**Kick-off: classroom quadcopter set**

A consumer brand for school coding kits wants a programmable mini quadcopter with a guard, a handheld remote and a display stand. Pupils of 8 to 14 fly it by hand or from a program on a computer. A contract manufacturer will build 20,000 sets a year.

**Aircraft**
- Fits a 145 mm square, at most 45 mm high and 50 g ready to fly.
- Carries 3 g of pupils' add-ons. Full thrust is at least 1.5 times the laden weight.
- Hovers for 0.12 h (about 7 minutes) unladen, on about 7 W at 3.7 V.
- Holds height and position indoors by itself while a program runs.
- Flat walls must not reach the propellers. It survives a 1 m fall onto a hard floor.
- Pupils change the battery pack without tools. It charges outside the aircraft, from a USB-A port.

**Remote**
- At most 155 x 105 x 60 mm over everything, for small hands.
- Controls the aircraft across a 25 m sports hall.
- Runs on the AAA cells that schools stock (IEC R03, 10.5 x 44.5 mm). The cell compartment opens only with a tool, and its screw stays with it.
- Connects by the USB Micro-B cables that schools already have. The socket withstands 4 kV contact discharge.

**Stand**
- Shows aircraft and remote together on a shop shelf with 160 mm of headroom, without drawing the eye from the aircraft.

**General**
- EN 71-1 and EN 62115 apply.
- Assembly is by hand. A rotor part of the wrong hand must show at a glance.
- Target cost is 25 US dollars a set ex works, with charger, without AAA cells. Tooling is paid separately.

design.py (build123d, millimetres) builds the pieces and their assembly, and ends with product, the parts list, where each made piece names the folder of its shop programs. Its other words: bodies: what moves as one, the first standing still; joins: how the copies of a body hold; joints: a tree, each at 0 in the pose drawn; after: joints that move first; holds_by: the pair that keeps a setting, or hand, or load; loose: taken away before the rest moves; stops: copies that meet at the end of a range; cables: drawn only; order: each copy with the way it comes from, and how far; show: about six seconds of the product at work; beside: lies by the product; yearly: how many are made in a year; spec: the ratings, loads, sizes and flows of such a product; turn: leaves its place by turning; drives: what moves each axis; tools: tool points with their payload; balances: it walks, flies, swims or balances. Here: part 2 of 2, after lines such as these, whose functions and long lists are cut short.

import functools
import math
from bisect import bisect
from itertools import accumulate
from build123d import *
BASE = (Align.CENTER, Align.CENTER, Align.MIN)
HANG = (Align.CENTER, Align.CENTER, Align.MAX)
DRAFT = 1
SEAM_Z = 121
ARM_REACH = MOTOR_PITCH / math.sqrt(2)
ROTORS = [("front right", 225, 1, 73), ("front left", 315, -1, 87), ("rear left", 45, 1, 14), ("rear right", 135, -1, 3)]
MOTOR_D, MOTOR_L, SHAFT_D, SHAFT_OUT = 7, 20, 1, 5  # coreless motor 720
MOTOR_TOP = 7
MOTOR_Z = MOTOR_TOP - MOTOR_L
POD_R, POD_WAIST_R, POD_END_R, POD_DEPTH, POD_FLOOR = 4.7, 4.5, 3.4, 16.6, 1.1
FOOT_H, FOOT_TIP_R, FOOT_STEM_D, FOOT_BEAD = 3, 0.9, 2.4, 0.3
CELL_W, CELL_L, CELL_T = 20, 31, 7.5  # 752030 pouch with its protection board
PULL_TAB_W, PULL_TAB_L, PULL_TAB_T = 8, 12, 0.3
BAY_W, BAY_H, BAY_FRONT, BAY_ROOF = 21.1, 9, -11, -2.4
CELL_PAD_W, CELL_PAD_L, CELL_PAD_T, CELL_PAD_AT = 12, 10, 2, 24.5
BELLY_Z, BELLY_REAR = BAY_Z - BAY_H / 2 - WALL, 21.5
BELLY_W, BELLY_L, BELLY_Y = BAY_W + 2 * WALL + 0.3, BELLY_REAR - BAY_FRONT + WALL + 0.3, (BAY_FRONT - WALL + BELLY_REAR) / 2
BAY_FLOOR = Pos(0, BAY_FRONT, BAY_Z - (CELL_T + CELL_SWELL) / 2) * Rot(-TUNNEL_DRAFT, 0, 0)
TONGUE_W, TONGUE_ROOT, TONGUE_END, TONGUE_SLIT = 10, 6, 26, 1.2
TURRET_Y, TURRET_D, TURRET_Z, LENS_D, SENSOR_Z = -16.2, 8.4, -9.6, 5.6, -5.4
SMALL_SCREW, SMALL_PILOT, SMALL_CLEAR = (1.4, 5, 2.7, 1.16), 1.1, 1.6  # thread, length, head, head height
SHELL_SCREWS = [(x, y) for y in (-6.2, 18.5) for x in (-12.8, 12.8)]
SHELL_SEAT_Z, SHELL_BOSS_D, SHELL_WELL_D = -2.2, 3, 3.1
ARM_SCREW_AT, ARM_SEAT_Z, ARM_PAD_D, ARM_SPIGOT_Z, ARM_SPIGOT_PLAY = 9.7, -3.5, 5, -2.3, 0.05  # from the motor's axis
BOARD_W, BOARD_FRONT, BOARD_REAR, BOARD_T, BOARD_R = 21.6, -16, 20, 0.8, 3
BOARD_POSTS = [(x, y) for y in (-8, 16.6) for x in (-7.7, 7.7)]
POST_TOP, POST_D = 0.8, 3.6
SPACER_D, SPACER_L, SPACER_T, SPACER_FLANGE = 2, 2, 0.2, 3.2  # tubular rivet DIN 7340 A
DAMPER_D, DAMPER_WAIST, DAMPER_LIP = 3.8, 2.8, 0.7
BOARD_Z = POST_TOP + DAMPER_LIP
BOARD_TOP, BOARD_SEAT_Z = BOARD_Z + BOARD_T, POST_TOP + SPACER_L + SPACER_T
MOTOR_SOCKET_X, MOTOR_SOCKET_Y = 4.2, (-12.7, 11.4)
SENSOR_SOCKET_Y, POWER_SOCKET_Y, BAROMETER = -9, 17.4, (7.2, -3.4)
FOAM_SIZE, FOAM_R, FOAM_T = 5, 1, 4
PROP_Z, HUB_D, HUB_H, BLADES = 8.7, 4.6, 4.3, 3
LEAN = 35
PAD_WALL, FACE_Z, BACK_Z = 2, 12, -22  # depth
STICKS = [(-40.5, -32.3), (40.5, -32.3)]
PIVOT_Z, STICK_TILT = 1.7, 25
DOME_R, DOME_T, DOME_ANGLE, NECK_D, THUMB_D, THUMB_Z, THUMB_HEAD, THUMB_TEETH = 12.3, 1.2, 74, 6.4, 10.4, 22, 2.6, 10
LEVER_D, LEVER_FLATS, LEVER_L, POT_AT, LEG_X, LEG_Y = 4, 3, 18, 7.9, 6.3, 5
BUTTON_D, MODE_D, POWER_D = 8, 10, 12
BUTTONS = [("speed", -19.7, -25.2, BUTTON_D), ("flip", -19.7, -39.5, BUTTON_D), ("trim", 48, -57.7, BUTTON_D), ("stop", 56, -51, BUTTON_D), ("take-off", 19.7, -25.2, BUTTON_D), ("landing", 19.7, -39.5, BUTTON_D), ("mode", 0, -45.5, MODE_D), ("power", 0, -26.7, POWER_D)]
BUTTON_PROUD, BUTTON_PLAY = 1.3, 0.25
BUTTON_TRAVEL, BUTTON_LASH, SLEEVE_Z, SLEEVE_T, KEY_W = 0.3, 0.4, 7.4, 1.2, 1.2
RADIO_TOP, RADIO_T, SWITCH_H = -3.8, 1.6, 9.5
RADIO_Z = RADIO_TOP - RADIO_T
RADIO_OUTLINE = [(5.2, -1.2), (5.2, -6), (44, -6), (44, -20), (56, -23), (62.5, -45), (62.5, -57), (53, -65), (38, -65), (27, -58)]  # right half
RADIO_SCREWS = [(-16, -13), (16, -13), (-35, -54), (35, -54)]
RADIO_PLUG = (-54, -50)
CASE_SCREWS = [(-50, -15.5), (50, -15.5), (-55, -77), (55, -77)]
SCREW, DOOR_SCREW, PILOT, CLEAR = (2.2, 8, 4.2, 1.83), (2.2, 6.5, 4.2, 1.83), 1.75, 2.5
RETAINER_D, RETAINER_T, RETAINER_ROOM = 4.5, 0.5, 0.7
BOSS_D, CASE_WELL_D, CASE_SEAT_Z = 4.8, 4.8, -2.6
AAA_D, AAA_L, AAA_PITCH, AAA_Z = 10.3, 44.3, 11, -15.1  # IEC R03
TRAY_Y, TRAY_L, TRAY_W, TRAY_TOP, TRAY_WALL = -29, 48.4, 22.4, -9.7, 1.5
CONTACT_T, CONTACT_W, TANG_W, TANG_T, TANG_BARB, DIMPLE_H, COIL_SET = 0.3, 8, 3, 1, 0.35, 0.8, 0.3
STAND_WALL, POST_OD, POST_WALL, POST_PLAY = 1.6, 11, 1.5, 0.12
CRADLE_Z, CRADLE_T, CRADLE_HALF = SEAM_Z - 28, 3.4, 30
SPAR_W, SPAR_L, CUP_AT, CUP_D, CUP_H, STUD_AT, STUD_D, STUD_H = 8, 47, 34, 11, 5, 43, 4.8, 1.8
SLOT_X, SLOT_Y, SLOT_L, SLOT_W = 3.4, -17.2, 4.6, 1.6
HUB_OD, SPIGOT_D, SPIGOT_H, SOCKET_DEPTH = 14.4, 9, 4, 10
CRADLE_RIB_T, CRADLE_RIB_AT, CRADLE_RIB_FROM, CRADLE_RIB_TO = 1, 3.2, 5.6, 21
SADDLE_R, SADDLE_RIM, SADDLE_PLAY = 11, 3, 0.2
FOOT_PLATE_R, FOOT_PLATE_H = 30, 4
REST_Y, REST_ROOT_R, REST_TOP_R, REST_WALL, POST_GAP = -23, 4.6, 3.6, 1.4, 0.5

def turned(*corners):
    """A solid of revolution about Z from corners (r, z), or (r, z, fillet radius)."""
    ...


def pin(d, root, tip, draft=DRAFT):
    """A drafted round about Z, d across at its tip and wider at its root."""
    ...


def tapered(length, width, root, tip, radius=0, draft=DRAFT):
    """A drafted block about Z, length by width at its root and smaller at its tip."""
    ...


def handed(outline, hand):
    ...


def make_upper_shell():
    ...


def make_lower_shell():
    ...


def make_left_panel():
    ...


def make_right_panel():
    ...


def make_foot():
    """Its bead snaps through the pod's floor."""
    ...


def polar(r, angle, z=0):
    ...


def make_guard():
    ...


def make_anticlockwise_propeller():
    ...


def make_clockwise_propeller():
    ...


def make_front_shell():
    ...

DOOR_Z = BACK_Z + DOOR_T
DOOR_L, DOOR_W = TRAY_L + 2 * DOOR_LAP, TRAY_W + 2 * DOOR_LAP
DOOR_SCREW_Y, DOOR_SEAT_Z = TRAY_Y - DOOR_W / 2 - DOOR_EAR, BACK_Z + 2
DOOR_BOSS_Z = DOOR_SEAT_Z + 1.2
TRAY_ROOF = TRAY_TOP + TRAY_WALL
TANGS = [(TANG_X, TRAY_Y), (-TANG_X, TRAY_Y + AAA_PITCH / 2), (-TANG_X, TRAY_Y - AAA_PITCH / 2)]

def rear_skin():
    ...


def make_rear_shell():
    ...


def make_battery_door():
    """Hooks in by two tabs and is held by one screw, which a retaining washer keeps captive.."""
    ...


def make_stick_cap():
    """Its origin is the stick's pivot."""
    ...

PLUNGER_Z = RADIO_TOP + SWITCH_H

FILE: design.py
FLANGE_T, FLANGE_TOP = 1.1, SLEEVE_Z - BUTTON_LASH - PLUNGER_Z
BUTTON_TOP = FACE_Z + BUTTON_PROUD - PLUNGER_Z


def button(d, symbol=None):
    """Captive by its flange, whose lash keeps it from holding the switch down, and keyed by two lugs. Its origin is the end of its stem, on the switch."""
    r, seat = d / 2, FLANGE_TOP
    with BuildPart() as part:
        add(turned((0, 0), (1.2, 0), (1.3, BUTTON_TOP - 1.7), (r - 1.3, BUTTON_TOP - 1.7), (r - 1.2, seat - FLANGE_T), (r + 0.9, seat - FLANGE_T), (r + 0.9, seat), (r, seat), (r - 0.08, BUTTON_TOP, 0.9), (0, BUTTON_TOP)))
        with Locations((0, r + 0.1), (0, -r - 0.1)):
            add(tapered(KEY_W, 1.4, seat - 0.1, seat + 1.6))
        if symbol:
            with BuildSketch(Plane.XY.offset(BUTTON_TOP)):
                add(symbol)
            extrude(amount=-0.3, mode=Mode.SUBTRACT)
    return part.part


def make_button():
    return button(BUTTON_D)


def make_arrow_button():
    with BuildSketch() as arrow:
        Polygon((-2.1, -0.2), (2.1, -0.2), (0, 2.2), align=None)
        with Locations((0, -1.5)):
            Rectangle(3, 0.8)
    return button(BUTTON_D, arrow.sketch)


def make_mode_button():
    with BuildSketch() as beacon:
        with Locations((0, -1.1)):
            Ellipse(3, 1.5)
            Ellipse(2.1, 0.7, mode=Mode.SUBTRACT)
        with Locations((0, 1.9)):
            Circle(0.8)
    return button(MODE_D, beacon.sketch)


def make_power_button():
    with BuildSketch() as sign:
        Circle(3.7)
        Circle(2.7, mode=Mode.SUBTRACT)
        with Locations((0, 3)):
            Rectangle(3, 3, mode=Mode.SUBTRACT)
        with Locations((0, 2)):
            SlotOverall(4.2, 1, rotation=90)
    return button(POWER_D, sign.sketch)


def make_radio_board():
    with BuildPart() as board:
        with BuildSketch() as outline:
            Polygon(*RADIO_OUTLINE, *handed(RADIO_OUTLINE, -1), align=None)
            fillet(outline.vertices(), 1.5)
            with Locations(*RADIO_SCREWS):
                Circle(CLEAR / 2, mode=Mode.SUBTRACT)
        extrude(amount=RADIO_T, dir=(0, 0, 1))
    return board.part


# ---------------------------------------------------------------- stand

CUP_FLOOR = -1.2
SOCKET_R = POST_OD / 2 + POST_PLAY
POST_Z = STAND_WALL + 0.4
POST_L = CRADLE_Z - STAND_WALL - POST_Z
SADDLE_H = SEAM_Z + BELLY_Z - CRADLE_Z
SADDLE_TOP, SADDLE_BORE = SADDLE_H + SADDLE_RIM, SPIGOT_D / 2 + 0.1


def cradle_plate(inset):
    side = CRADLE_HALF * math.sqrt(2)
    with BuildPart() as plate:
        for z in (-CRADLE_T, -inset):
            less = inset + (z + CRADLE_T) * math.tan(math.radians(DRAFT))
            with BuildSketch(Plane.XY.offset(z)):
                Rectangle(side - 2 * less, side - 2 * less, rotation=45)
                for angle in (45, 135):
                    Rectangle(2 * (SPAR_L - less), SPAR_W - 2 * less, rotation=angle)
        loft(ruled=True)
    return plate.part


def make_cradle():
    """A square plate with four spars, each with a cup, a stud and two ribs that run in to the hub. Its origin is the middle of its top."""
    with BuildPart() as cradle:
        add(cradle_plate(0))
        add(cradle_plate(STAND_WALL), mode=Mode.SUBTRACT)
        with PolarLocations((CRADLE_RIB_FROM + CRADLE_RIB_TO) / 2, 4, start_angle=45):
            with GridLocations(0, 2 * CRADLE_RIB_AT, 1, 2):
                add(tapered(CRADLE_RIB_TO - CRADLE_RIB_FROM, CRADLE_RIB_T, 0.2 - STAND_WALL, 0.2 - CRADLE_T))
        with PolarLocations(CUP_AT, 4, start_angle=45):
            r = CUP_D / 2
            add(turned((0, CUP_FLOOR), (r, CUP_FLOOR), (r - 0.12, CUP_H), (r - 1.3, CUP_H), (r - 1.4, 0), (0, 0)))
        with PolarLocations(STUD_AT, 4, start_angle=45):
            add(turned((STUD_D / 2 - 1.1, 0), (STUD_D / 2, 0), (STUD_D / 2 - 0.04, STUD_H), (STUD_D / 2 - 1.06, STUD_H)))
        with BuildSketch():
            with Locations((-SLOT_X, SLOT_Y), (SLOT_X, SLOT_Y)):
                Rectangle(SLOT_L, SLOT_W)
        extrude(amount=-STAND_WALL, mode=Mode.SUBTRACT)
        # Spigot for the saddle and socket for the post
        add(turned((SPIGOT_D / 2 - 1.5, 0), (SPIGOT_D / 2, 0), (SPIGOT_D / 2 - 0.04, SPIGOT_H - 0.4), (SPIGOT_D / 2 - 0.4, SPIGOT_H), (SPIGOT_D / 2 - 1.4, SPIGOT_H)))
        add(post_socket(-STAND_WALL, -STAND_WALL - SOCKET_DEPTH))
    return cradle.part


def post_socket(floor, mouth):
    way = math.copysign(1, mouth - floor)
    return turned((SOCKET_R, floor), (HUB_OD / 2 + 0.15, floor), (HUB_OD / 2, mouth), (SOCKET_R + 0.5, mouth), (SOCKET_R + 0.09, mouth - 0.5 * way))


def saddle_room():
    """The tray's pocket, the notch for the battery's tongue, and the funnel down to the spigot.."""
    with BuildPart() as room:
        add(turned((0, 0.4), (SADDLE_BORE, 0.4), (SADDLE_BORE + 0.05, SPIGOT_H + 1.7), (SADDLE_R - 0.9, SADDLE_H), (0, SADDLE_H)))
        with Locations((0, BELLY_Y)):
            add(tapered(BELLY_W + 2 * SADDLE_PLAY + 0.3, BELLY_L + 2 * SADDLE_PLAY + 0.3, SADDLE_TOP, SADDLE_H, 2.4, 5))
        with Locations((0, BELLY_REAR)):
            add(tapered(TONGUE_W + 2, 8, SADDLE_TOP, SADDLE_H, draft=5))
    return room.part


def make_saddle():
    """A funnel under a tray whose rim holds the aircraft's belly on all four sides."""
    grow, under = 2 * (SADDLE_PLAY + STAND_WALL), SADDLE_H - STAND_WALL
    with BuildPart() as saddle:
        with Locations((0, BELLY_Y)):
            add(tapered(BELLY_W + grow, BELLY_L + grow, SADDLE_TOP, under, 2.4 + STAND_WALL))
        add(turned((0, 0), (SADDLE_BORE + STAND_WALL, 0), (SADDLE_BORE + STAND_WALL + 0.1, SPIGOT_H + 1), (SADDLE_R, under), (0, under)))
        add(saddle_room(), mode=Mode.SUBTRACT)
        add(turned((0, 0), (SADDLE_BORE + 0.4, 0), (SADDLE_BORE, 0.4), (0, 0.4)), mode=Mode.SUBTRACT)
    return saddle.part


def make_post():
    """Its length is."""
    with BuildPart() as post:
        with BuildSketch():
            Circle(POST_OD / 2)
            Circle(POST_OD / 2 - POST_WALL, mode=Mode.SUBTRACT)
        extrude(amount=POST_L)
    return post.part


def make_stand_foot():
    """Its hollow rest takes the leaning remote's weight on a rubber tip."""
    with BuildPart() as foot:
        add(turned((0, POST_Z - STAND_WALL), (HUB_OD / 2, POST_Z - STAND_WALL), (HUB_OD / 2 + 3, FOOT_PLATE_H - STAND_WALL), (FOOT_PLATE_R - STAND_WALL - 0.1, FOOT_PLATE_H - STAND_WALL, 0.6), (FOOT_PLATE_R - STAND_WALL, 0), (FOOT_PLATE_R, 0), (FOOT_PLATE_R - 0.15, FOOT_PLATE_H, 2), (HUB_OD / 2 + 2.6, FOOT_PLATE_H), (HUB_OD / 2 - 0.4, POST_Z), (0, POST_Z)))
        add(post_socket(POST_Z, POST_Z + SOCKET_DEPTH))
        with Locations((0, REST_Y)):
            add(turned((0, FOOT_PLATE_H), (REST_ROOT_R + 1, FOOT_PLATE_H), (REST_ROOT_R, FOOT_PLATE_H + 1), (REST_TOP_R, REST_Z), (0, REST_Z)))
            add(turned((0, 0), (REST_ROOT_R - REST_WALL + 0.2, 0), (REST_TOP_R - REST_WALL, REST_Z - POD_FLOOR), (0, REST_Z - POD_FLOOR)), mode=Mode.SUBTRACT)
            add(pin(FOOT_STEM_D, REST_Z, REST_Z - POD_FLOOR), mode=Mode.SUBTRACT)
    return foot.part


# ---------------------------------------------------------------- flight board and its fittings


def make_flight_board():
    with BuildPart() as board:
        with BuildSketch():
            with Locations((0, (BOARD_FRONT + BOARD_REAR) / 2)):
                RectangleRounded(BOARD_W, BOARD_REAR - BOARD_FRONT, BOARD_R)
            with Locations(*BOARD_POSTS):
                Circle(DAMPER_WAIST / 2, mode=Mode.SUBTRACT)
        extrude(amount=BOARD_T)
    return board.part


def make_damper():
    bore, waist, lip, high = SPACER_D / 2, DAMPER_WAIST / 2, DAMPER_D / 2, BOARD_T + 2 * DAMPER_LIP
    with BuildPart() as damper:
        add(turned((bore, 0), (lip - 0.25, 0), (lip, 0.35), (lip, DAMPER_LIP), (waist, DAMPER_LIP), (waist, high - DAMPER_LIP), (lip, high - DAMPER_LIP), (lip, high - 0.35), (lip - 0.25, high), (bore, high)))
    return damper.part


def foam_pad(length, width, thickness):
    with BuildPart() as foam:
        with BuildSketch():
            RectangleRounded(length, width, FOAM_R)
        extrude(amount=thickness)
    return foam.part


def make_barometer_foam():
    """Stuck to the battery tunnel's roof. Its bare, open-cell face lies on the barometer under the board, and keeps draughts and light from the port."""
    return foam_pad(FOAM_SIZE, FOAM_SIZE, FOAM_T)


def make_battery_pad():
    return foam_pad(CELL_PAD_W, CELL_PAD_L, CELL_PAD_T)


# ---------------------------------------------------------------- bought parts
# The pins of sockets and sticks, which stand 2 mm through the boards, are left out

CAN_T, TUBE_D, BUSH_D, BUSH_L, TUBE_Z, END_CAP_T = 0.3, 2.4, 1.9, 1.5, 4.5, 0.8


def make_motor_can():
    """Drawn steel can with the central tube that carries magnet and bearings."""
    r = MOTOR_D / 2
    with BuildPart() as can:
        add(turned((r, END_CAP_T), (r, MOTOR_L, 0.4), (BUSH_D / 2, MOTOR_L), (BUSH_D / 2, TUBE_Z), (TUBE_D / 2, TUBE_Z), (TUBE_D / 2, MOTOR_L - 0.5), (r - CAN_T, MOTOR_L - 0.5), (r - CAN_T, END_CAP_T)))
    return can.part


def make_motor_magnet():
    with BuildPart() as magnet:
        add(turned((TUBE_D / 2, TUBE_Z), (2.5, TUBE_Z), (2.5, MOTOR_L - 2.5), (TUBE_D / 2, MOTOR_L - 2.5)))
    return magnet.part


def make_motor_bearing():
    with BuildPart() as bearing:
        Cylinder(BUSH_D / 2, BUSH_L, align=BASE)
        Hole(SHAFT_D / 2 + 0.015)
    return bearing.part


def make_motor_end_cap():
    """Takes the shaft's thrust and carries the two brushes."""
    r = MOTOR_D / 2
    with BuildPart() as cap:
        add(turned((0, 0), (r - 0.2, 0), (r, 0.2), (r, END_CAP_T), (r - CAN_T, END_CAP_T), (r - CAN_T, 2.6), (2.4, 2.6), (2.4, END_CAP_T), (0, END_CAP_T)))
        with Locations((-1, 0.9, 2), (1, -0.9, 2)):
            Box(3.2, 0.15, 0.8)
    return cap.part


def make_motor_rotor():
    """Shaft, commutator, hub and self-supporting cup winding."""
    r, tip = SHAFT_D / 2, MOTOR_L + SHAFT_OUT
    with BuildPart() as rotor:
        add(turned((0, END_CAP_T + 0.03), (r, END_CAP_T + 0.03), (r, 1.3), (0.8, 1.3), (0.8, 3.1), (3.05, 3.1), (3.05, MOTOR_L - 1.3), (2.65, MOTOR_L - 1.3), (2.65, 4), (0.9, 4), (0.9, TUBE_Z - 0.1), (r, TUBE_Z - 0.1), (r, tip - 0.15), (r - 0.15, tip), (0, tip)))
    return rotor.part


def make_spacer():
    """The board's screw clamps on it, so that the damper's lips are squeezed by a seventh and no more."""
    r, top = SPACER_D / 2, SPACER_L + SPACER_T
    with BuildPart() as spacer:
        add(turned((r - SPACER_T, 0), (r, 0), (r, SPACER_L), (SPACER_FLANGE / 2, SPACER_L), (SPACER_FLANGE / 2, top), (r - SPACER_T, top)))
    return spacer.part


def make_battery():
    """The pouch with its pull tab of tape. Its origin is its lower front edge."""
    with BuildPart() as battery:
        Box(CELL_W, CELL_L, CELL_T, align=(Align.CENTER, Align.MIN, Align.MIN))
        fillet(battery.edges().filter_by(Axis.Y), 1.8)
        chamfer(battery.faces().sort_by(Axis.Y)[0].edges(), 0.6)
        with BuildSketch(Plane.XY.offset(CELL_T)):
            with Locations((0, CELL_L)):
                RectangleRounded(PULL_TAB_W, 2 * PULL_TAB_L, 2)
        extrude(amount=-PULL_TAB_T)
    return battery.part


def make_charger():
    """A USB-A plug at one end, and a mouth for the battery's BT2.0 plug at the other."""
    length, width, high = 26, 16, 8
    with BuildPart() as charger:
        Box(length, width, high, align=BASE)
        fillet(charger.edges().filter_by(Axis.X), 2)
        with Locations((-length / 2, 0, high / 2)):
            Box(12, 12, 4.5, align=(Align.MAX, Align.CENTER, Align.CENTER))
            with Locations((-3, 0, 0)):
                Box(9, 11.4, 1.95, align=(Align.MAX, Align.CENTER, Align.MIN), mode=Mode.SUBTRACT)
        with Locations((length / 2 - BT2[2], 0, (high - BT2[4]) / 2)):
            add(plug_nose(BT2, 2), mode=Mode.SUBTRACT)
    return charger.part


def make_flow_sensor():
    """A small board with its chip on top and its lens barrel below."""
    with BuildPart() as sensor:
        Box(8, 7, 0.8, align=BASE)
        Box(4, 4, 1.5, align=BASE)
        add(turned((0, 0), (LENS_D / 2, 0), (LENS_D / 2, -2.8), (LENS_D / 2 - 0.3, -3.1), (1.4, -3.1), (1, -2.7), (0, -2.7)))
    return sensor.part


# Side-entry plugs: pitch, body behind the pins, body before them, end wall, height, depth of the mouth, plug's grip
PICOBLADE, BT2 = (1.25, 1.05, 4.45, 1.5, 3.5, 3.4, 1.2), (2, 1.3, 6.2, 2, 3.6, 4.4, 6)


def plug_nose(series, poles, tight=0):
    pitch, _, front, ends, high, depth, _ = series
    with BuildPart() as nose:
        with Locations((front - depth / 2, 0, high / 2)):
            Box(depth, pitch * (poles - 1) + 2 * ends - 1 + tight, high - 1 + tight)
            with Locations((0, 0, high / 4)):
                Box(depth, 1, high / 2)
    return nose.part


def socket(series, poles):
    """Stands on the board at its row of pins, with its keyed mouth toward +x."""
    pitch, back, front, ends, high, _, _ = series
    with BuildPart() as part:
        with Locations(((front - back) / 2, 0)):
            Box(front + back, pitch * (poles - 1) + 2 * ends, high, align=BASE)
        add(plug_nose(series, poles), mode=Mode.SUBTRACT)
    return part.part


def plug(series, poles):
    pitch, _, front, ends, high, _, grip = series
    with BuildPart() as part:
        add(plug_nose(series, poles, 0.03))
        with Locations((front + grip / 2, 0, high / 2)):
            Box(grip, pitch * (poles - 1) + 2 * ends - 0.2, high - 0.5)
    return part.part


def plug_wire(series, poles, pole):
    """Where the lead of that pole leaves the plug."""
    pitch, _, front, _, high, _, grip = series
    return (front + grip, pitch * (pole - (poles - 1) / 2), high / 2)


# Pico-EZmate, mated from above: pitch, body behind and before its origin, width, height, mated height, wall
EZ_PITCH, EZ_BACK, EZ_FRONT, EZ_W, EZ_H, EZ_MATED, EZ_WALL = 1.2, 2, 2.5, 4.2, 1.4, 1.55, 0.5


def motor_plug(tight=0.03):
    """Its leads leave toward +x; two ears key it."""
    with BuildPart() as part:
        with BuildSketch(Plane.XY.offset(0.25)):
            with Locations((EZ_FRONT, 0)):
                Rectangle(EZ_FRONT + EZ_BACK - EZ_WALL, EZ_W - 2 * EZ_WALL + tight, align=(Align.MAX, Align.CENTER))
            Rectangle(0.8 + tight, EZ_W)
        extrude(amount=EZ_MATED - 0.25)
    return part.part


def motor_socket():
    with BuildPart() as part:
        with Locations(((EZ_FRONT - EZ_BACK) / 2, 0)):
            Box(EZ_FRONT + EZ_BACK, EZ_W, EZ_H, align=BASE)
        add(motor_plug(0), mode=Mode.SUBTRACT)
    return part.part


def screw(d, length, head, high):
    """Pan head, thread-forming."""
    with BuildPart() as part:
        add(turned((0, -length), (d / 10, -length), (d / 2, 0.8 * d - length), (d / 2, 0), (head / 2, 0), (head / 2, high, 0.42 * high), (0, high)))
        with Locations((0, 0, high)):
            with PolarLocations(0, 2, angular_range=180):
                Box(0.6 * head, 0.14 * head, 0.6 * high, align=HANG, mode=Mode.SUBTRACT)
    return part.part


def make_retaining_washer():
    """The door's screw is driven through it; from then on it stays on the thread, behind the door, and the screw can't fall out."""
    with BuildPart() as washer:
        Cylinder(RETAINER_D / 2, RETAINER_T, align=BASE)
        Hole(PILOT / 2)
    return washer.part


def make_cell():
    r = AAA_D / 2
    with BuildPart() as cell:
        add(turned((0, 0), (r, 0, 0.5), (r, AAA_L - 1.2, 0.5), (1.85, AAA_L - 1.2), (1.85, AAA_L), (0, AAA_L)))
    return cell.part


def contact(dimples, coils):
    """A plate on the tray's end wall, with a folded, barbed tang that is pushed through the tray's roof. Its coil is drawn as fitted."""
    roof, places, wire = TRAY_TOP - AAA_Z, [*dimples, *coils], 0.5
    reach = TRAY_L - AAA_L - 2 * CONTACT_T - DIMPLE_H + COIL_SET - wire / 2
    with BuildPart() as coil:
        with BuildLine():
            path = Helix(reach / 4, reach, 3.5, cone_angle=-30)
        with BuildSketch(Plane(path @ 0, z_dir=path % 0)):
            Circle(wire / 2)
        sweep(is_frenet=True)
    with BuildPart() as part:
        with Locations((CONTACT_T / 2, 0, roof)):
            Box(CONTACT_T, CONTACT_W + max(places) - min(places), roof + 4.5, align=HANG)
        with BuildSketch(Plane.YZ):
            half, catch = TANG_W / 2, roof + TRAY_WALL + 0.1
            side = [(half, roof - 0.3), (half, catch), (half + TANG_BARB, catch), (half - 0.3, catch + 1.2)]
            Polygon(*side, *handed(side, -1), align=None)
        extrude(amount=TANG_T, dir=(1, 0, 0))
        for y in dimples:
            with Locations(Pos(CONTACT_T, y, 0) * Rot(0, 90, 0)):
                Cone(2.4, 1.6, DIMPLE_H, align=BASE)
        for y in coils:
            with Locations(Pos(CONTACT_T, y, 0) * Rot(0, 90, 0)):
                add(coil.part)
    return part.part


TRUNNION_D = 2


def make_stick_frame():
    """Gimbal frame with a potentiometer on two sides; its origin is the pivot, and its window ends the lever's travel."""
    low, top, slope = RADIO_TOP - PIVOT_Z, 4.3, math.radians(STICK_TILT)
    window = 2 * (top * math.tan(slope) + LEVER_D / 2 / math.cos(slope))
    with BuildPart() as frame:
        with Locations((0, 0, low)):
            Box(13, 13, top - low, align=BASE)
            with PolarLocations(POT_AT, 2, start_angle=180, angular_range=180):
                Box(3, 8.6, 2.2 - low, align=BASE)
        Box(10.7, 10.7, 7.4, mode=Mode.SUBTRACT)
        Box(window, window, top, align=BASE, mode=Mode.SUBTRACT)
        Cylinder(TRUNNION_D / 2 + 0.04, 12.4, rotation=(0, 90, 0), mode=Mode.SUBTRACT)
    return frame.part


def make_stick_yoke():
    with BuildPart() as yoke:
        Box(10.5, 7, 4)
        Cylinder(TRUNNION_D / 2, 12.2, rotation=(0, 90, 0))
        Box(8, LEVER_D + 0.1, 4, mode=Mode.SUBTRACT)
        Cylinder(TRUNNION_D / 2 + 0.04, 7, rotation=(90, 0, 0), mode=Mode.SUBTRACT)
    return yoke.part


def make_stick_lever():
    with BuildPart() as lever:
        with Locations((0, 0, -2)):
            Cylinder(LEVER_D / 2, LEVER_L + 2, align=BASE)
        Cylinder(TRUNNION_D / 2, 6.8, rotation=(90, 0, 0))
        with Locations(*[(0, way * (LEVER_FLATS + 2) / 2, DOME_R - 3) for way in (1, -1)]):
            Box(LEVER_D, 2, LEVER_L, align=BASE, mode=Mode.SUBTRACT)
    return lever.part


PLUNGER_D, PLUNGER_FOOT = 3.5, 2


def make_switch_body():
    """Surface-mounted by four flat legs: nothing stands through the board toward the cell contacts' tangs."""
    with BuildPart() as switch:
        Box(6, 6, 3.6, align=BASE)
        with GridLocations(0, 4.5, 1, 2):
            Box(9, 0.7, 0.3, align=BASE)
        floor, top = PLUNGER_FOOT - BUTTON_TRAVEL, PLUNGER_FOOT + 0.8
        add(turned((0, floor), (2.35, floor), (2.35, top), (PLUNGER_D / 2 + 0.05, top), (PLUNGER_D / 2 + 0.05, 3.6), (0, 3.6)), mode=Mode.SUBTRACT)
    return switch.part


def make_switch_plunger():
    with BuildPart() as plunger:
        add(turned((0, PLUNGER_FOOT), (2.3, PLUNGER_FOOT), (2.3, PLUNGER_FOOT + 0.8), (PLUNGER_D / 2, PLUNGER_FOOT + 0.8), (PLUNGER_D / 2, 4.5), (PLUNGER_D / 2 - 0.2, SWITCH_H), (0, SWITCH_H)))
    return plunger.part


# ---------------------------------------------------------------- places

AIR = Pos(0, 0, SEAM_Z)
OVER = Rot(180, 0, 0)
# The remote stands on its grips and lies back on the stand's rest, just clear of the post
leaning = (Rot(LEAN, 0, 0) * rear_skin()).bounding_box()
PAD = Pos(0, -POST_OD / 2 - POST_GAP - leaning.max.Y, -leaning.min.Z) * Rot(LEAN, 0, 0)
rest_tip = (PAD.inverse() * Pos(0, REST_Y) * OVER * make_foot()).bounding_box()
REST_Z = (BACK_Z - rest_tip.max.Z) / math.cos(math.radians(LEAN))
POD_PLACES = [AIR * Rot(0, 0, heading) * Pos(ARM_REACH, 0, 0) for _, heading, _, _ in ROTORS]
MOTOR_PLACES = [pod * Pos(0, 0, MOTOR_Z) for pod in POD_PLACES]
PROP_PLACES = [pod * Pos(0, 0, PROP_Z) * Rot(0, 0, blade - heading) for pod, (_, heading, _, blade) in zip(POD_PLACES, ROTORS)]
# Place and heading of each motor's socket, on top of the flight board
MOTOR_SOCKETS = [(math.copysign(MOTOR_SOCKET_X, arm.X), MOTOR_SOCKET_Y[arm.Y > 0], 0 if arm.X > 0 else 180) for arm in (polar(1, r[1]) for r in ROTORS)]
MOTOR_PLUG_PLACES = [AIR * Pos(x, y, BOARD_TOP) * Rot(0, 0, heading) for x, y, heading in MOTOR_SOCKETS]
LEAD_PLACE = PAD * Pos(*RADIO_PLUG, RADIO_Z) * OVER
SENSOR_PLUG_PLACE = AIR * Pos(0, SENSOR_SOCKET_Y, BOARD_Z) * Rot(0, 0, -90) * OVER
# The socket's mouth is flush with the tail, so that all of the plug's grip stands outside, 7 mm below the propellers
POWER_PLUG_PLACE = AIR * Pos(0, POWER_SOCKET_Y, BOARD_Z) * Rot(0, 0, 90) * OVER
PACK = AIR * BAY_FLOOR
CHARGER_PLACE = Pos(FOOT_PLATE_R + 15, 14) * Rot(0, 0, 90)  # lies behind the remote
STICK_PLACES = [PAD * Pos(x, y, PIVOT_Z) for x, y in STICKS]
# Place and heading of each switch; the two on the right grip are turned, to leave their pads room
SWITCHES = [(x, y, 90 if x > STICKS[1][0] else 0) for _, x, y, _ in BUTTONS]
SWITCH_PLACES = [PAD * Pos(x, y, RADIO_TOP) * Rot(0, 0, heading) for x, y, heading in SWITCHES]
KEY_PLACES = [PAD * Pos(x, y, PLUNGER_Z) for _, x, y, _ in BUTTONS]
CELL_END = AAA_L + CONTACT_T + DIMPLE_H - TRAY_L / 2

if __name__ == "__main__":
    foot, damper, can, magnet, bearing, end_cap, rotor = make_foot(), make_damper(), make_motor_can(), make_motor_magnet(), make_motor_bearing(), make_motor_end_cap(), make_motor_rotor()
    anticlockwise, clockwise = make_anticlockwise_propeller(), make_clockwise_propeller()
    small_screw, case_screw, flat_socket, flat_plug = screw(*SMALL_SCREW), screw(*SCREW), motor_socket(), motor_plug()
    stick_frame, stick_yoke, stick_lever, stick_cap, switch_body, plunger = make_stick_frame(), make_stick_yoke(), make_stick_lever(), make_stick_cap(), make_switch_body(), make_switch_plunger()
    plain_button, arrow_button, cell, spacer = make_button(), make_arrow_button(), make_cell(), make_spacer()
    assembly = Compound(children=[
        Pos(0, 0, 0) * make_stand_foot(),  # Stand foot-1
        Pos(0, 0, POST_Z) * make_post(),  # Post-1
        Pos(0, 0, CRADLE_Z) * make_cradle(),  # Cradle-1
        Pos(0, 0, CRADLE_Z) * make_saddle(),  # Saddle-1
        AIR * make_lower_shell(),  # Lower shell-1
        AIR * make_upper_shell(),  # Upper shell-1
        AIR * make_left_panel(),  # Left panel-1
        AIR * make_right_panel(),  # Right panel-1
        AIR * make_guard(),  # Guard-1
        *[pod * Pos(0, 0, -POD_DEPTH) * foot for pod in POD_PLACES],  # Foot
        Pos(0, REST_Y, REST_Z) * OVER * foot,  # Foot-5
        *[place * can for place in MOTOR_PLACES],  # Motor can
        *[place * magnet for place in MOTOR_PLACES],  # Motor magnet
        *[place * Pos(0, 0, z) * bearing for z in (TUBE_Z, MOTOR_L - BUSH_L) for place in MOTOR_PLACES],  # Motor bearing
        *[place * end_cap for place in MOTOR_PLACES],  # Motor end cap
        *[place * rotor for place in MOTOR_PLACES],  # Motor rotor
        *[place * anticlockwise for place in PROP_PLACES[0::2]],  # Anticlockwise propeller
        *[place * clockwise for place in PROP_PLACES[1::2]],  # Clockwise propeller
        AIR * Pos(0, 0, BOARD_Z) * make_flight_board(),  # Flight board-1
        *[AIR * Pos(x, y, POST_TOP) * damper for x, y in BOARD_POSTS],  # Damper
        *[AIR * Pos(x, y, POST_TOP) * spacer for x, y in BOARD_POSTS],  # Spacer
        AIR * Pos(*BAROMETER, BAY_ROOF) * make_barometer_foam(),  # Barometer foam-1
        *[AIR * Pos(x, y, BOARD_SEAT_Z) * small_screw for x, y in BOARD_POSTS],  # Aircraft screw
        *[AIR * Pos(x, y, SHELL_SEAT_Z) * OVER * small_screw for x, y in SHELL_SCREWS],  # Aircraft screw
        *[pod * Pos(-ARM_SCREW_AT, 0, ARM_SEAT_Z) * OVER * small_screw for pod in POD_PLACES],  # Aircraft screw
        *[place * flat_socket for place in MOTOR_PLUG_PLACES],  # Motor socket
        *[place * flat_plug for place in MOTOR_PLUG_PLACES],  # Motor plug
        AIR * Pos(0, TURRET_Y, SENSOR_Z) * make_flow_sensor(),  # Flow sensor-1
        SENSOR_PLUG_PLACE * socket(PICOBLADE, 4),  # Sensor socket-1
        SENSOR_PLUG_PLACE * plug(PICOBLADE, 4),  # Sensor plug-1
        PACK * make_battery(),  # Battery-1
        PACK * Pos(0, CELL_PAD_AT, CELL_T) * make_battery_pad(),  # Battery pad-1
        POWER_PLUG_PLACE * socket(BT2, 2),  # Battery socket-1
        POWER_PLUG_PLACE * plug(BT2, 2),  # Battery plug-1
        PAD * make_rear_shell(),  # Rear shell-1
        PAD * make_front_shell(),  # Front shell-1
        PAD * make_battery_door(),  # Battery door-1
        PAD * Pos(0, 0, RADIO_Z) * make_radio_board(),  # Radio board-1
        LEAD_PLACE * socket(PICOBLADE, 2),  # Lead socket-1
        LEAD_PLACE * plug(PICOBLADE, 2),  # Lead plug-1
        *[place * stick_frame for place in STICK_PLACES],  # Stick frame
        *[place * stick_yoke for place in STICK_PLACES],  # Stick yoke
        *[place * stick_lever for place in STICK_PLACES],  # Stick lever
        *[place * stick_cap for place in STICK_PLACES],  # Stick cap
        *[place * switch_body for place in SWITCH_PLACES],  # Switch body
        *[place * plunger for place in SWITCH_PLACES],  # Switch plunger
        *[place * plain_button for place in KEY_PLACES[:4]],  # Button
        KEY_PLACES[4] * arrow_button,  # Arrow button-1
        KEY_PLACES[5] * Rot(0, 0, 180) * arrow_button,  # Arrow button-2
        KEY_PLACES[6] * make_mode_button(),  # Mode button-1
        KEY_PLACES[7] * make_power_button(),  # Power button-1
        PAD * Pos(TRAY_L / 2, TRAY_Y, AAA_Z) * Rot(0, 0, 180) * contact([AAA_PITCH / 2], [-AAA_PITCH / 2]),  # Link contact-1
        PAD * Pos(-TRAY_L / 2, TANGS[1][1], AAA_Z) * contact([0], []),  # Plus contact-1
        PAD * Pos(-TRAY_L / 2, TANGS[2][1], AAA_Z) * contact([], [0]),  # Minus contact-1
        PAD * Pos(CELL_END, TANGS[1][1], AAA_Z) * Rot(0, -90, 0) * cell,  # Cell-1
        PAD * Pos(-CELL_END, TANGS[2][1], AAA_Z) * Rot(0, 90, 0) * cell,  # Cell-2
        *[PAD * Pos(x, y, RADIO_Z) * OVER * case_screw for x, y in RADIO_SCREWS],  # Remote screw
        *[PAD * Pos(x, y, CASE_SEAT_Z) * OVER * case_screw for x, y in CASE_SCREWS],  # Remote screw
        PAD * Pos(0, DOOR_SCREW_Y, DOOR_SEAT_Z) * OVER * screw(*DOOR_SCREW),  # Door screw-1
        PAD * Pos(0, DOOR_SCREW_Y, DOOR_BOSS_Z + RETAINER_ROOM - RETAINER_T) * make_retaining_washer(),  # Retaining washer-1
        CHARGER_PLACE * make_charger(),  # Charger-1
    ])


def at(place, *point):
    return [round(v, 3) for v in (place * Pos(*point)).position]


def way(place, *direction):
    return [round(v, 4) for v in ((place * Pos(*direction)).position - place.position).normalized()]


def copies(name, *numbers):
    """copies("Foot", 4) gives Foot-1 to Foot-4; copies("Foot", 2, 3) gives Foot-2 and Foot-3."""
    first, last = numbers if len(numbers) == 2 else (1, *numbers)
    return [f"{name}-{k}" for k in range(first, last + 1)]


def lead(body_name, d, colour, *stations):
    return {"d": d, "finish": f"{colour} plastic", "through": [[body_name, at(place, *point), way(place, *direction)] for place, point, direction in stations]}


def motor_lead(k, pole):
    """AWG 28: under the motor, up the fairing, past the arm's boss, along the arm and over the board's edge into its plug."""
    pod, port, side, hand = POD_PLACES[k], MOTOR_PLUG_PLACES[k], 1 - 2 * pole, ROTORS[k][2]
    colour = {1: ("white", "black"), -1: ("red", "blue")}[hand][pole]
    y = 0.4 * side
    in_pod = [((0.8, y, MOTOR_Z), (-0.6, 0, -1)), ((-1.7, y, MOTOR_Z - 1.7), (-1, 0, 0)), ((-3.95, y, MOTOR_Z + 0.3), (-0.05, 0, 1)), ((-5, 1.6 * y, -3), (-0.15, 0, 1)),
              ((-7.3, 1.3 * side, 0), (-1, 0.4 * side, 0.2)), ((-ARM_SCREW_AT, 1.93 * side, 0), (-1, 0, 0))]
    if k < 2:
        in_arm = [((-15, y, 0), (-1, 0, 0)), ((-21, y + hand, 0.4), (-1, 0.2 * hand, 0.2))]
    else:
        in_arm = [((-15, y + hand, 0), (-1, 0.25 * hand, 0)), ((-22.5, y + 1.6 * hand, 0.6), (-1, 0, 0.15)), ((-26, y + 1.4 * hand, 1.6), (-1, -0.15 * hand, 0.5))]
    return lead("airframe", 0.7, colour, *[(pod, *station) for station in in_pod + in_arm], *[(port, (x, side * EZ_PITCH / 2, 0.9), (-1, 0, 0)) for x in (BOARD_W / 2 - MOTOR_SOCKET_X - 1.5, EZ_FRONT)])

def sensor_lead(pole):
    """A loop in the nose leaves enough slack to draw the plug."""
    x, y, z = plug_wire(PICOBLADE, 4, pole)
    board = BOARD_Z - SENSOR_Z - 0.8
    loop = [((x, y, z), (1, 0, 0)), ((x + 5.3, y, z - 0.6), (1, 0, 0)), ((x + 7, y, z + 1.1), (0, 0, 1)), ((x + 5.8, y, z + 2.9), (-1, 0, 0.7)), ((x + 4.3, y, board), (-0.7, 0, 1))]
    return lead("airframe", 0.5, ("red", "black", "yellow", "white")[pole], *[(SENSOR_PLUG_PLACE, *station) for station in loop])


def battery_lead(pole):
    """AWG 22, about 40 long: it hangs in a loop behind the tail, so that the plug can be drawn with the pack home."""
    x = 1.5 * pole
    loop = [((6.5 + x, CELL_L, CELL_T / 2), (0, 1, 0)), ((7 + x, CELL_L + 7, 0.5), (0, 1, -1)), ((4 + x, CELL_L + 14, -4), (-1, 1, 0)), ((x - 0.5, CELL_L + 17, 1.5), (-0.3, 0, 1))]
    return lead("airframe", 1.3, ("red", "black")[pole], *[(PACK, *station) for station in loop], (POWER_PLUG_PLACE, plug_wire(BT2, 2, pole), (-1, 0, -0.4)))


def cell_lead(pole):
    """About 95 long, with a loop in the left grip: it is plugged in while the rear shell lies open beside the front one."""
    x, y = TANGS[1 + pole]
    z = -13 - 1.5 * pole
    loop = [((x - TANG_T / 2, y, TRAY_ROOF + 0.7), (-1, 0, 0)), ((x - 7, y, -10.5), (-1, 0, -0.6)), ((-47, -31, z), (-1, -0.7, 0)), ((-58, -50, z), (0, -1, 0)), ((-50, -66, z), (1, 0, 0)), ((-41, -56 + pole, -10 - pole), (0, 1, 0.4))]
    return lead("remote", 0.8, ("red", "black")[pole], *[(PAD, *station) for station in loop], (LEAD_PLACE, plug_wire(PICOBLADE, 2, pole), (-1, 0, 0)))


def made(folder, material, finish):
    return {"folder": folder, "material": material, "finish": finish}


def bought(name, material, finish, grams, **more):
    return {"bought": name, "material": material, "finish": finish, "grams": grams, **more}


BLACK, SATIN, SMOKE, PALE_BLUE, ORANGE = "#17161c plastic", "#1d1b26 plastic", "#8a7a75 plastic", "#a9c3dd plastic", "#e8742c plastic"
MOTOR = "brushed coreless motor 720, 3.7 V 1.6 A, 45000 rpm, 1 mm shaft, two of each hand"
STICK = "thumb stick module 16 x 16, two 10k potentiometers, spring centred"
SWITCH = "tactile switch PTS645, surface mount, 6 x 6 x 9.5, 1.6 N, spring return"
PROPS = ["Anticlockwise propeller-1", "Clockwise propeller-1", "Anticlockwise propeller-2", "Clockwise propeller-2"]
KEYS = [*copies("Button", 4), *copies("Arrow button", 2), "Mode button-1", "Power button-1"]
# Each stick, its fore-and-aft axis and its sideways axis
STICK_AXES = [("left", "climb stick", "yaw stick"), ("right", "pitch stick", "roll stick")]
STATORS = [[f"Motor can-{k}", f"Motor magnet-{k}", f"Motor bearing-{k}", f"Motor bearing-{k + 4}", f"Motor end cap-{k}"] for k in range(1, 5)]
CONTACTS = ["Link contact-1", "Plus contact-1", "Minus contact-1"]
STAND = ["Stand foot-1", "Post-1", "Cradle-1", "Saddle-1"]
REMOTE = ["Rear shell-1", "Front shell-1", "Battery door-1", "Door screw-1", "Retaining washer-1", "Radio board-1", "Lead socket-1", "Lead plug-1", *CONTACTS, *copies("Cell", 2), *copies("Stick frame", 2), *copies("Switch body", 8), *copies("Remote screw", 8)]
TOP, BOTTOM, FACE, BACK = [0, 0, 1], [0, 0, -1], way(PAD, 0, 0, 1), way(PAD, 0, 0, -1)


def spin(turns):
    return {f"{name} rotor": 360 * turns * hand for name, _, hand, _ in ROTORS}


product = {
    "name": "Programmable mini quadcopter with guard, remote and stand",
    "yearly": 20000,
    "pieces": {
        "Lower shell": made("lower_shell", "ABS", SATIN),
        "Upper shell": made("upper_shell", "ABS", SATIN),  # an orange stripe, 12 x 3, is pad-printed along each clockwise arm, from 11 to 23 off the motor's axis
        "Left panel": made("left_panel", "PC", PALE_BLUE),
        "Right panel": made("right_panel", "PC", PALE_BLUE),
        "Guard": made("guard", "PA6", BLACK),
        "Foot": made("foot", "rubber NR", "black rubber"),
        "Anticlockwise propeller": made("anticlockwise_propeller", "PP", SMOKE),
        "Clockwise propeller": made("clockwise_propeller", "PP", ORANGE),
        "Flight board": made("flight_board", "FR4", "green"),
        "Damper": made("damper", "silicone", "orange rubber"),
        "Barometer foam": made("barometer_foam", "foam", "dark grey foam"),
        "Battery pad": made("battery_pad", "foam", "dark grey foam"),
        "Spacer": bought("tubular rivet DIN 7340 A 2 x 0.2 x 2, as a spacer", "brass", "brass", 0.03),
        "Motor can": bought(MOTOR, "steel", "nickel", 1.25),
        "Motor magnet": bought(MOTOR, "neodymium", "nickel", 1.3),
        "Motor bearing": bought(MOTOR, "sintered bronze", "bronze", 0.02),
        "Motor end cap": bought(MOTOR, "PA6", "white plastic", 0.1),
        "Motor rotor": bought(MOTOR, "copper", "copper", 0.8),
        "Battery": bought("LiPo battery 752030, 3.7 V 300 mAh 30C, with a 10 A protection board and its thermistor, and a pull tab", "lithium polymer", "aluminium", 9),
        "Flow sensor": bought("optical flow sensor module, 3 V 10 mA, I2C", "FR4", "black plastic", 0.4),
        "Charger": bought("USB charger for one LiPo cell, 5 V in, 4.2 V 0.3 A out, BT2.0", "ABS", "black plastic", 4),
        "Motor socket": bought("Pico-EZmate 78171-0002 socket, 2 poles, 3 A", "PA6", "black plastic", 0.04),
        "Motor plug": bought("Pico-EZmate 78172-0002 plug, keyed, 2 poles, 3 A", "PA6", "black plastic", 0.03),
        "Lead socket": bought("PicoBlade 53048-0210 socket, 2 poles", "PA6", "white plastic", 0.08),
        "Lead plug": bought("PicoBlade 51021-0200 plug, 2 poles", "PA6", "white plastic", 0.04),
        "Sensor socket": bought("PicoBlade 53048-0410 socket, 4 poles", "PA6", "white plastic", 0.13),
        "Sensor plug": bought("PicoBlade 51021-0400 plug, 4 poles", "PA6", "white plastic", 0.07),
        "Battery socket": bought("BT2.0 battery socket, right-angled, 2 poles, 9 A", "PA6", "white plastic", 0.2),
        "Battery plug": bought("BT2.0 battery plug, keyed, 2 poles, 9 A", "PA6", "black plastic", 0.17),
        "Aircraft screw": {"bought": "TAPPING 1.4x5"},
        "Front shell": made("front_shell", "ABS", SATIN),
        "Rear shell": made("rear_shell", "ABS", SATIN),
        "Battery door": made("battery_door", "ABS", SATIN),
        "Stick cap": made("stick_cap", "ABS", BLACK),
        "Button": made("button", "ABS", SATIN),
        "Arrow button": made("arrow_button", "ABS", SATIN),
        "Mode button": made("mode_button", "ABS", SATIN),
        "Power button": made("power_button", "ABS", SATIN),
        "Radio board": made("radio_board", "FR4", "green"),
        "Stick frame": bought(STICK, "steel", "zinc steel", 4),
        "Stick yoke": bought(STICK, "acetal (POM)", "white plastic", 0.3),
        "Stick lever": bought(STICK, "acetal (POM)", "black plastic", 0.4),
        "Switch body": bought(SWITCH, "PA6", "black plastic", 0.25),
        "Switch plunger": bought(SWITCH, "PA6", "black plastic", 0.1),
        "Link contact": bought("AAA battery contact, dual, barbed tang, conical spring 7 mm free", "spring steel", "nickel", 0.6, flexible=True),
        "Plus contact": bought("AAA battery contact, positive, barbed tang", "spring steel", "nickel", 0.25),
        "Minus contact": bought("AAA battery contact, negative, barbed tang, conical spring 7 mm free", "spring steel", "nickel", 0.3, flexible=True),
        "Cell": {"bought": "CELL AAA", "grams": 11.5},
        "Remote screw": {"bought": "TAPPING 2.2x8"},
        "Door screw": {"bought": "TAPPING 2.2x6.5"},
        "Retaining washer": bought("screw retaining washer for 2.2 screws, 4.5 x 0.5", "PA6", "white plastic", 0.01),
        "Cradle": made("cradle", "PC", "clear"),
        "Saddle": made("saddle", "PC", "clear"),
        "Post": made("post", "PC", "clear"),
        "Stand foot": made("stand_foot", "PC", "clear"),
    },
    "bodies": {
        "remote": REMOTE,
        "stand": [*STAND, "Foot-5"],
        "airframe": ["Lower shell-1", "Upper shell-1", "Left panel-1", "Right panel-1", "Guard-1", "Flight board-1", "Barometer foam-1", "Flow sensor-1", "Sensor socket-1", "Sensor plug-1", "Battery-1", "Battery pad-1", "Battery socket-1", "Battery plug-1",
                     *copies("Foot", 4), *copies("Damper", 4), *copies("Spacer", 4), *copies("Aircraft screw", 12), *copies("Motor socket", 4), *copies("Motor plug", 4), *sum(STATORS, [])],
        **{f"{name} rotor": [f"Motor rotor-{k + 1}", PROPS[k]] for k, (name, *_) in enumerate(ROTORS)},
        **{f"{side} yoke": [f"Stick yoke-{k + 1}"] for k, (side, *_) in enumerate(STICK_AXES)},
        **{f"{side} stick": [f"Stick lever-{k + 1}", f"Stick cap-{k + 1}"] for k, (side, *_) in enumerate(STICK_AXES)},
        **{f"{name} button": [f"Switch plunger-{k + 1}", KEYS[k]] for k, (name, *_) in enumerate(BUTTONS)},
    },
    "joins": [
        ["Post-1", "Stand foot-1", "glue"], ["Post-1", "Cradle-1", "glue"], ["Saddle-1", "Cradle-1", "glue"], ["Foot-5", "Stand foot-1", "snap"],
        ["Left panel-1", "Upper shell-1", "glue"], ["Right panel-1", "Upper shell-1", "glue"],
        ["Guard-1", "Upper shell-1", "snap"],  # a detent on 25 degree ramps, so that a hand can pull the guard off: about 9 N a clip, against 0.43 N of weight
        ["Flow sensor-1", "Lower shell-1", "glue"], ["Battery pad-1", "Battery-1", "glue"],
        ["Battery-1", "Lower shell-1", "snap"],  # behind the tongue's square catch, which 1 N presses aside; the pull tab then draws the pack
        ["Barometer foam-1", "Lower shell-1", "glue"],
        *[[name, "Lower shell-1", "snap"] for name in copies("Foot", 4)],
        *[[name, shell, "press"] for name in copies("Motor can", 4) for shell in ("Lower shell-1", "Upper shell-1")],  # also shut in between the pod's ledge and the cap's roof
        *[[prop, f"Motor rotor-{k + 1}", "press"] for k, prop in enumerate(PROPS)],
        *[[name, "Flight board-1", "solder"] for name in (*copies("Motor socket", 4), "Sensor socket-1", "Battery socket-1")],
        *[[name, name.replace("plug", "socket"), "press"] for name in (*copies("Motor plug", 4), "Lead plug-1", "Sensor plug-1", "Battery plug-1")],  # held by their contacts' springs and friction locks
        *[[name, "Radio board-1", "solder"] for name in (*copies("Stick frame", 2), *copies("Switch body", 8), "Lead socket-1")],
        *[[f"Stick cap-{k}", f"Stick lever-{k}", "press"] for k in (1, 2)],  # also keyed by the flats and captive under the well
        *[[name, "Rear shell-1", "snap"] for name in CONTACTS],
    ],
    "joints": [
        # Remote and stand are separate things that only touch; the remote is picked up
        {"name": "stand away", "type": "slide", "on": "remote", "moves": "stand", "at": [0, 0, 0], "axis": [0, 1, 0], "range": [0, 60], "loose": True},
        # The aircraft flies free, in all six ways, and its thrust carries it; only climb and yaw are listed
        {"name": "flight", "type": "turn-slide", "on": "stand", "moves": "airframe", "at": at(AIR, 0, 0, 0), "axis": TOP, "range": [0, 60], "after": {"flight.slide": 30}, "loose": True, "holds_by": "load"},
        *[{"name": f"{name} rotor", "type": "hinge", "on": "airframe", "moves": f"{name} rotor", "at": at(pod, 0, 0, MOTOR_TOP), "axis": TOP} for pod, (name, *_) in zip(POD_PLACES, ROTORS)],
        # Springs inside the bought sticks and switches bring them back to rest
        *[{"name": name, "type": "hinge", "on": "remote", "moves": f"{side} yoke", "at": at(place, 0, 0, 0), "axis": way(place, -1, 0, 0), "range": [-STICK_TILT, STICK_TILT], "holds_by": [f"Stick yoke-{k + 1}", f"Stick frame-{k + 1}"]} for k, ((side, name, _), place) in enumerate(zip(STICK_AXES, STICK_PLACES))],
        *[{"name": name, "type": "hinge", "on": f"{side} yoke", "moves": f"{side} stick", "at": at(place, 0, 0, 0), "axis": way(place, 0, 1, 0), "range": [-STICK_TILT, STICK_TILT], "holds_by": [f"Stick lever-{k + 1}", f"Stick yoke-{k + 1}"]} for k, ((side, _, name), place) in enumerate(zip(STICK_AXES, STICK_PLACES))],
        *[{"name": f"{name} button", "type": "slide", "on": "remote", "moves": f"{name} button", "at": at(place, 0, 0, 0), "axis": BACK, "range": [0, BUTTON_TRAVEL], "holds_by": [f"Switch plunger-{k + 1}", f"Switch body-{k + 1}"]} for k, ((name, *_), place) in enumerate(zip(BUTTONS, KEY_PLACES))],
    ],
    "stops": [{"joint": f"{name} button", "at": end, "between": [f"Switch plunger-{k + 1}", f"Switch body-{k + 1}"]} for k, (name, *_) in enumerate(BUTTONS) for end in (0, BUTTON_TRAVEL)],
    # Direct drive: in hover 0.8 A give 0.6 mN m, 16000 rpm and 0.11 N of thrust; at full throttle 1.6 A give 1.2 mN m, 23000 rpm and 0.22 N. The speed listed is without load.
    "drives": [{"joint": f"{name} rotor", "by": [f"Motor can-{k + 1}", f"Motor rotor-{k + 1}"], "rated": 0.0006, "peak": 0.0012, "speed": 45000 * 6} for k, (name, *_) in enumerate(ROTORS)],
    "tools": [{"on": "Lower shell-1", "at": at(AIR, 0, 0, BELLY_Z), "payload_kg": 0.003}],
    "balances": True,  # the aircraft flies
    "beside": ["Charger-1"],
    # Aircraft, VBAT: LiPo pouch, 3.7 V, 9 A; 1.9 A in hover and 7.7 A at full throttle when freshly charged, by the battery lead and J1; that plug is the power switch.
    #   Motors front right, front left, rear left, rear right: low-side FETs Q1 to Q4 (5 A) with flyback diodes D1 to D4, by their own AWG 28 leads on J2 to J5 (3 A), 1.9 A each at full throttle.
    #   A standing motor (1.13 ohm) would draw 3.7 A. U1 reads each motor's current on shunts R15 to R18 in every pulse and cuts the pulses back to a mean of 2 A,
    #   8 A in all, also at the start; a motor that stays at that limit for 0.2 s is jammed, and U1 stops all four.
    #   The clockwise motors have red and blue leads, the anticlockwise ones white and black. Lamps D5 and D6, 6 mA each. No brakes, encoders or fans.
    #   The pack is charged outside the aircraft, at 0.3 A, on the USB charger.
    # Aircraft, +3V0: regulator U5, 3.0 V, 60 mA: controller U1, radio U2, inertial sensor U3, barometer U4, and the flow sensor by four leads on J6.
    # Remote, VCC, 50 mA: 3.0 V from step-up converter U4, which two AAA cells feed down to 0.9 V each, by two leads on J1, resettable fuse F1 and diode D1; or 3.3 V from USB on J2 through regulator U3.
    #   It feeds controller U1, radio U2, sticks RV1 to RV4 (through U1, off in standby), switches SW1 to SW8, sounder BZ1 and lamp D3.
    #   TVS array U5, right behind J2, clamps both USB data lines and VBUS.
    # Stop: the stop button's command, or a lost link, takes the gates low; pull-downs hold them there in reset.
    "cables": [*(motor_lead(k, pole) for k in range(4) for pole in (0, 1)), *map(sensor_lead, range(4)), *map(battery_lead, (0, 1)), *map(cell_lead, (0, 1))],
    "order": [
        {"put": ["Stand foot-1"]},
        {"put": ["Foot-5"], "from": TOP, "travel": 8},
        {"put": ["Post-1"], "from": TOP, "travel": 15},
        {"put": ["Cradle-1"], "from": TOP, "travel": 15},
        {"put": ["Saddle-1"], "from": TOP, "travel": 10},
        {"group": "aircraft", "steps": [
            {"put": ["Lower shell-1"]},
            {"put": copies("Foot", 4), "from": BOTTOM, "travel": 8},
            {"put": ["Flow sensor-1", "Barometer foam-1"], "from": TOP, "travel": 15},
            *[{"put": [*stator, f"Motor rotor-{k + 1}"], "from": TOP, "travel": 20} for k, stator in enumerate(STATORS)],
            {"group": "flight controller", "steps": [
                {"put": ["Flight board-1"]},
                {"put": copies("Motor socket", 4), "from": TOP, "travel": 8},
                {"put": ["Battery socket-1", "Sensor socket-1"], "from": BOTTOM, "travel": 8},
                {"put": copies("Damper", 4), "from": TOP, "travel": 8},
                {"put": copies("Spacer", 4), "from": TOP, "travel": 8}]},
            {"put": ["@flight controller"], "from": TOP, "travel": 20},
            {"put": copies("Aircraft screw", 4), "from": TOP, "travel": 15},
            {"put": copies("Motor plug", 4), "from": TOP, "travel": 3},
            {"put": ["Sensor plug-1"], "path": [[0, -6.6, 0], [0, 0, 15]]},
            {"group": "canopy", "steps": [{"put": ["Upper shell-1"]}, {"put": ["Left panel-1", "Right panel-1"], "from": BOTTOM, "travel": 15}]},
            {"put": ["@canopy"], "from": TOP, "travel": 20},
            {"put": copies("Aircraft screw", 5, 12), "from": BOTTOM, "travel": 22},
            {"put": ["Guard-1"], "from": TOP, "travel": 22},
            {"put": PROPS, "from": TOP, "travel": 18},
            {"group": "pack", "steps": [{"put": ["Battery-1"]}, {"put": ["Battery pad-1"], "from": TOP, "travel": 5}]},
            {"put": ["@pack"], "from": [0, 1, 0], "travel": 80},
            {"put": ["Battery plug-1"], "from": [0, 1, 0], "travel": 10}]},
        {"put": ["@aircraft"], "from": TOP, "travel": 30},
        {"group": "remote", "steps": [
            {"put": ["Front shell-1"]},
            *[{"put": [key], "from": BACK, "travel": 25} for key in KEYS],
            {"group": "radio", "steps": [
                {"put": ["Radio board-1"]},
                *[{"put": [f"Switch body-{k}", f"Switch plunger-{k}"], "from": FACE, "travel": 12} for k in range(1, 9)],
                *[{"put": [f"Stick frame-{k}", f"Stick yoke-{k}", f"Stick lever-{k}"], "from": FACE, "travel": 12} for k in (1, 2)],
                {"put": copies("Stick cap", 2), "from": FACE, "travel": 22},
                {"put": ["Lead socket-1"], "from": BACK, "travel": 8}]},
            {"put": ["@radio"], "from": BACK, "travel": 35},
            {"put": copies("Remote screw", 4), "from": BACK, "travel": 18},
            {"group": "back", "steps": [{"put": ["Rear shell-1"]}, {"put": CONTACTS, "from": BACK, "travel": 20}]},
            {"put": ["Lead plug-1"], "path": [[5, 0, 0], [10 * v for v in BACK]]},
            {"put": ["@back"], "from": BACK, "travel": 20},
            {"put": copies("Remote screw", 5, 8), "from": BACK, "travel": 32},
            {"put": copies("Cell", 2), "from": BACK, "travel": 18},
            {"put": ["Retaining washer-1"], "from": BACK, "travel": 8},
            {"put": ["Battery door-1"], "turn": {"at": at(PAD, 0, TRAY_Y + DOOR_W / 2, DOOR_Z), "axis": [1, 0, 0], "angle": 6}, "from": way(PAD, 0, -1, -0.25), "travel": 45},
            {"put": ["Door screw-1"], "from": BACK, "travel": 12}]},
        {"put": ["@remote"], "from": [0, -1, 0], "travel": 70},
        {"put": ["Charger-1"], "from": [1, 0, 0], "travel": 40},
    ],
    "show": [
        {"move": {"power button": BUTTON_TRAVEL}, "seconds": 0.3},
        {"light": True, "seconds": 0.3},
        {"move": {"power button": 0, "take-off button": BUTTON_TRAVEL, **spin(1)}, "seconds": 0.8, "steady": True},
        {"move": {"take-off button": 0, "climb stick": 20, "flight.slide": 45, **spin(5)}, "seconds": 1.3, "steady": True},
        {"move": {"climb stick": 0, "yaw stick": -20, "flight.turn": 90, **spin(8)}, "seconds": 1, "steady": True},
        {"move": {"yaw stick": 20, "flight.turn": 0, **spin(11)}, "seconds": 1, "steady": True},
        {"move": {"yaw stick": 0, "landing button": BUTTON_TRAVEL, "flight.slide": 0, **spin(15)}, "seconds": 1.3, "steady": True},
        {"move": {"landing button": 0, **spin(16)}, "seconds": 0.6},
    ],
    # The mass is an estimate: aircraft 44 g, remote with cells 128 g, stand 24 g, charger 4 g
    "spec": {"grams": 200, "volts": 3.7, "watts": 7, "run_hours": 0.12},
}
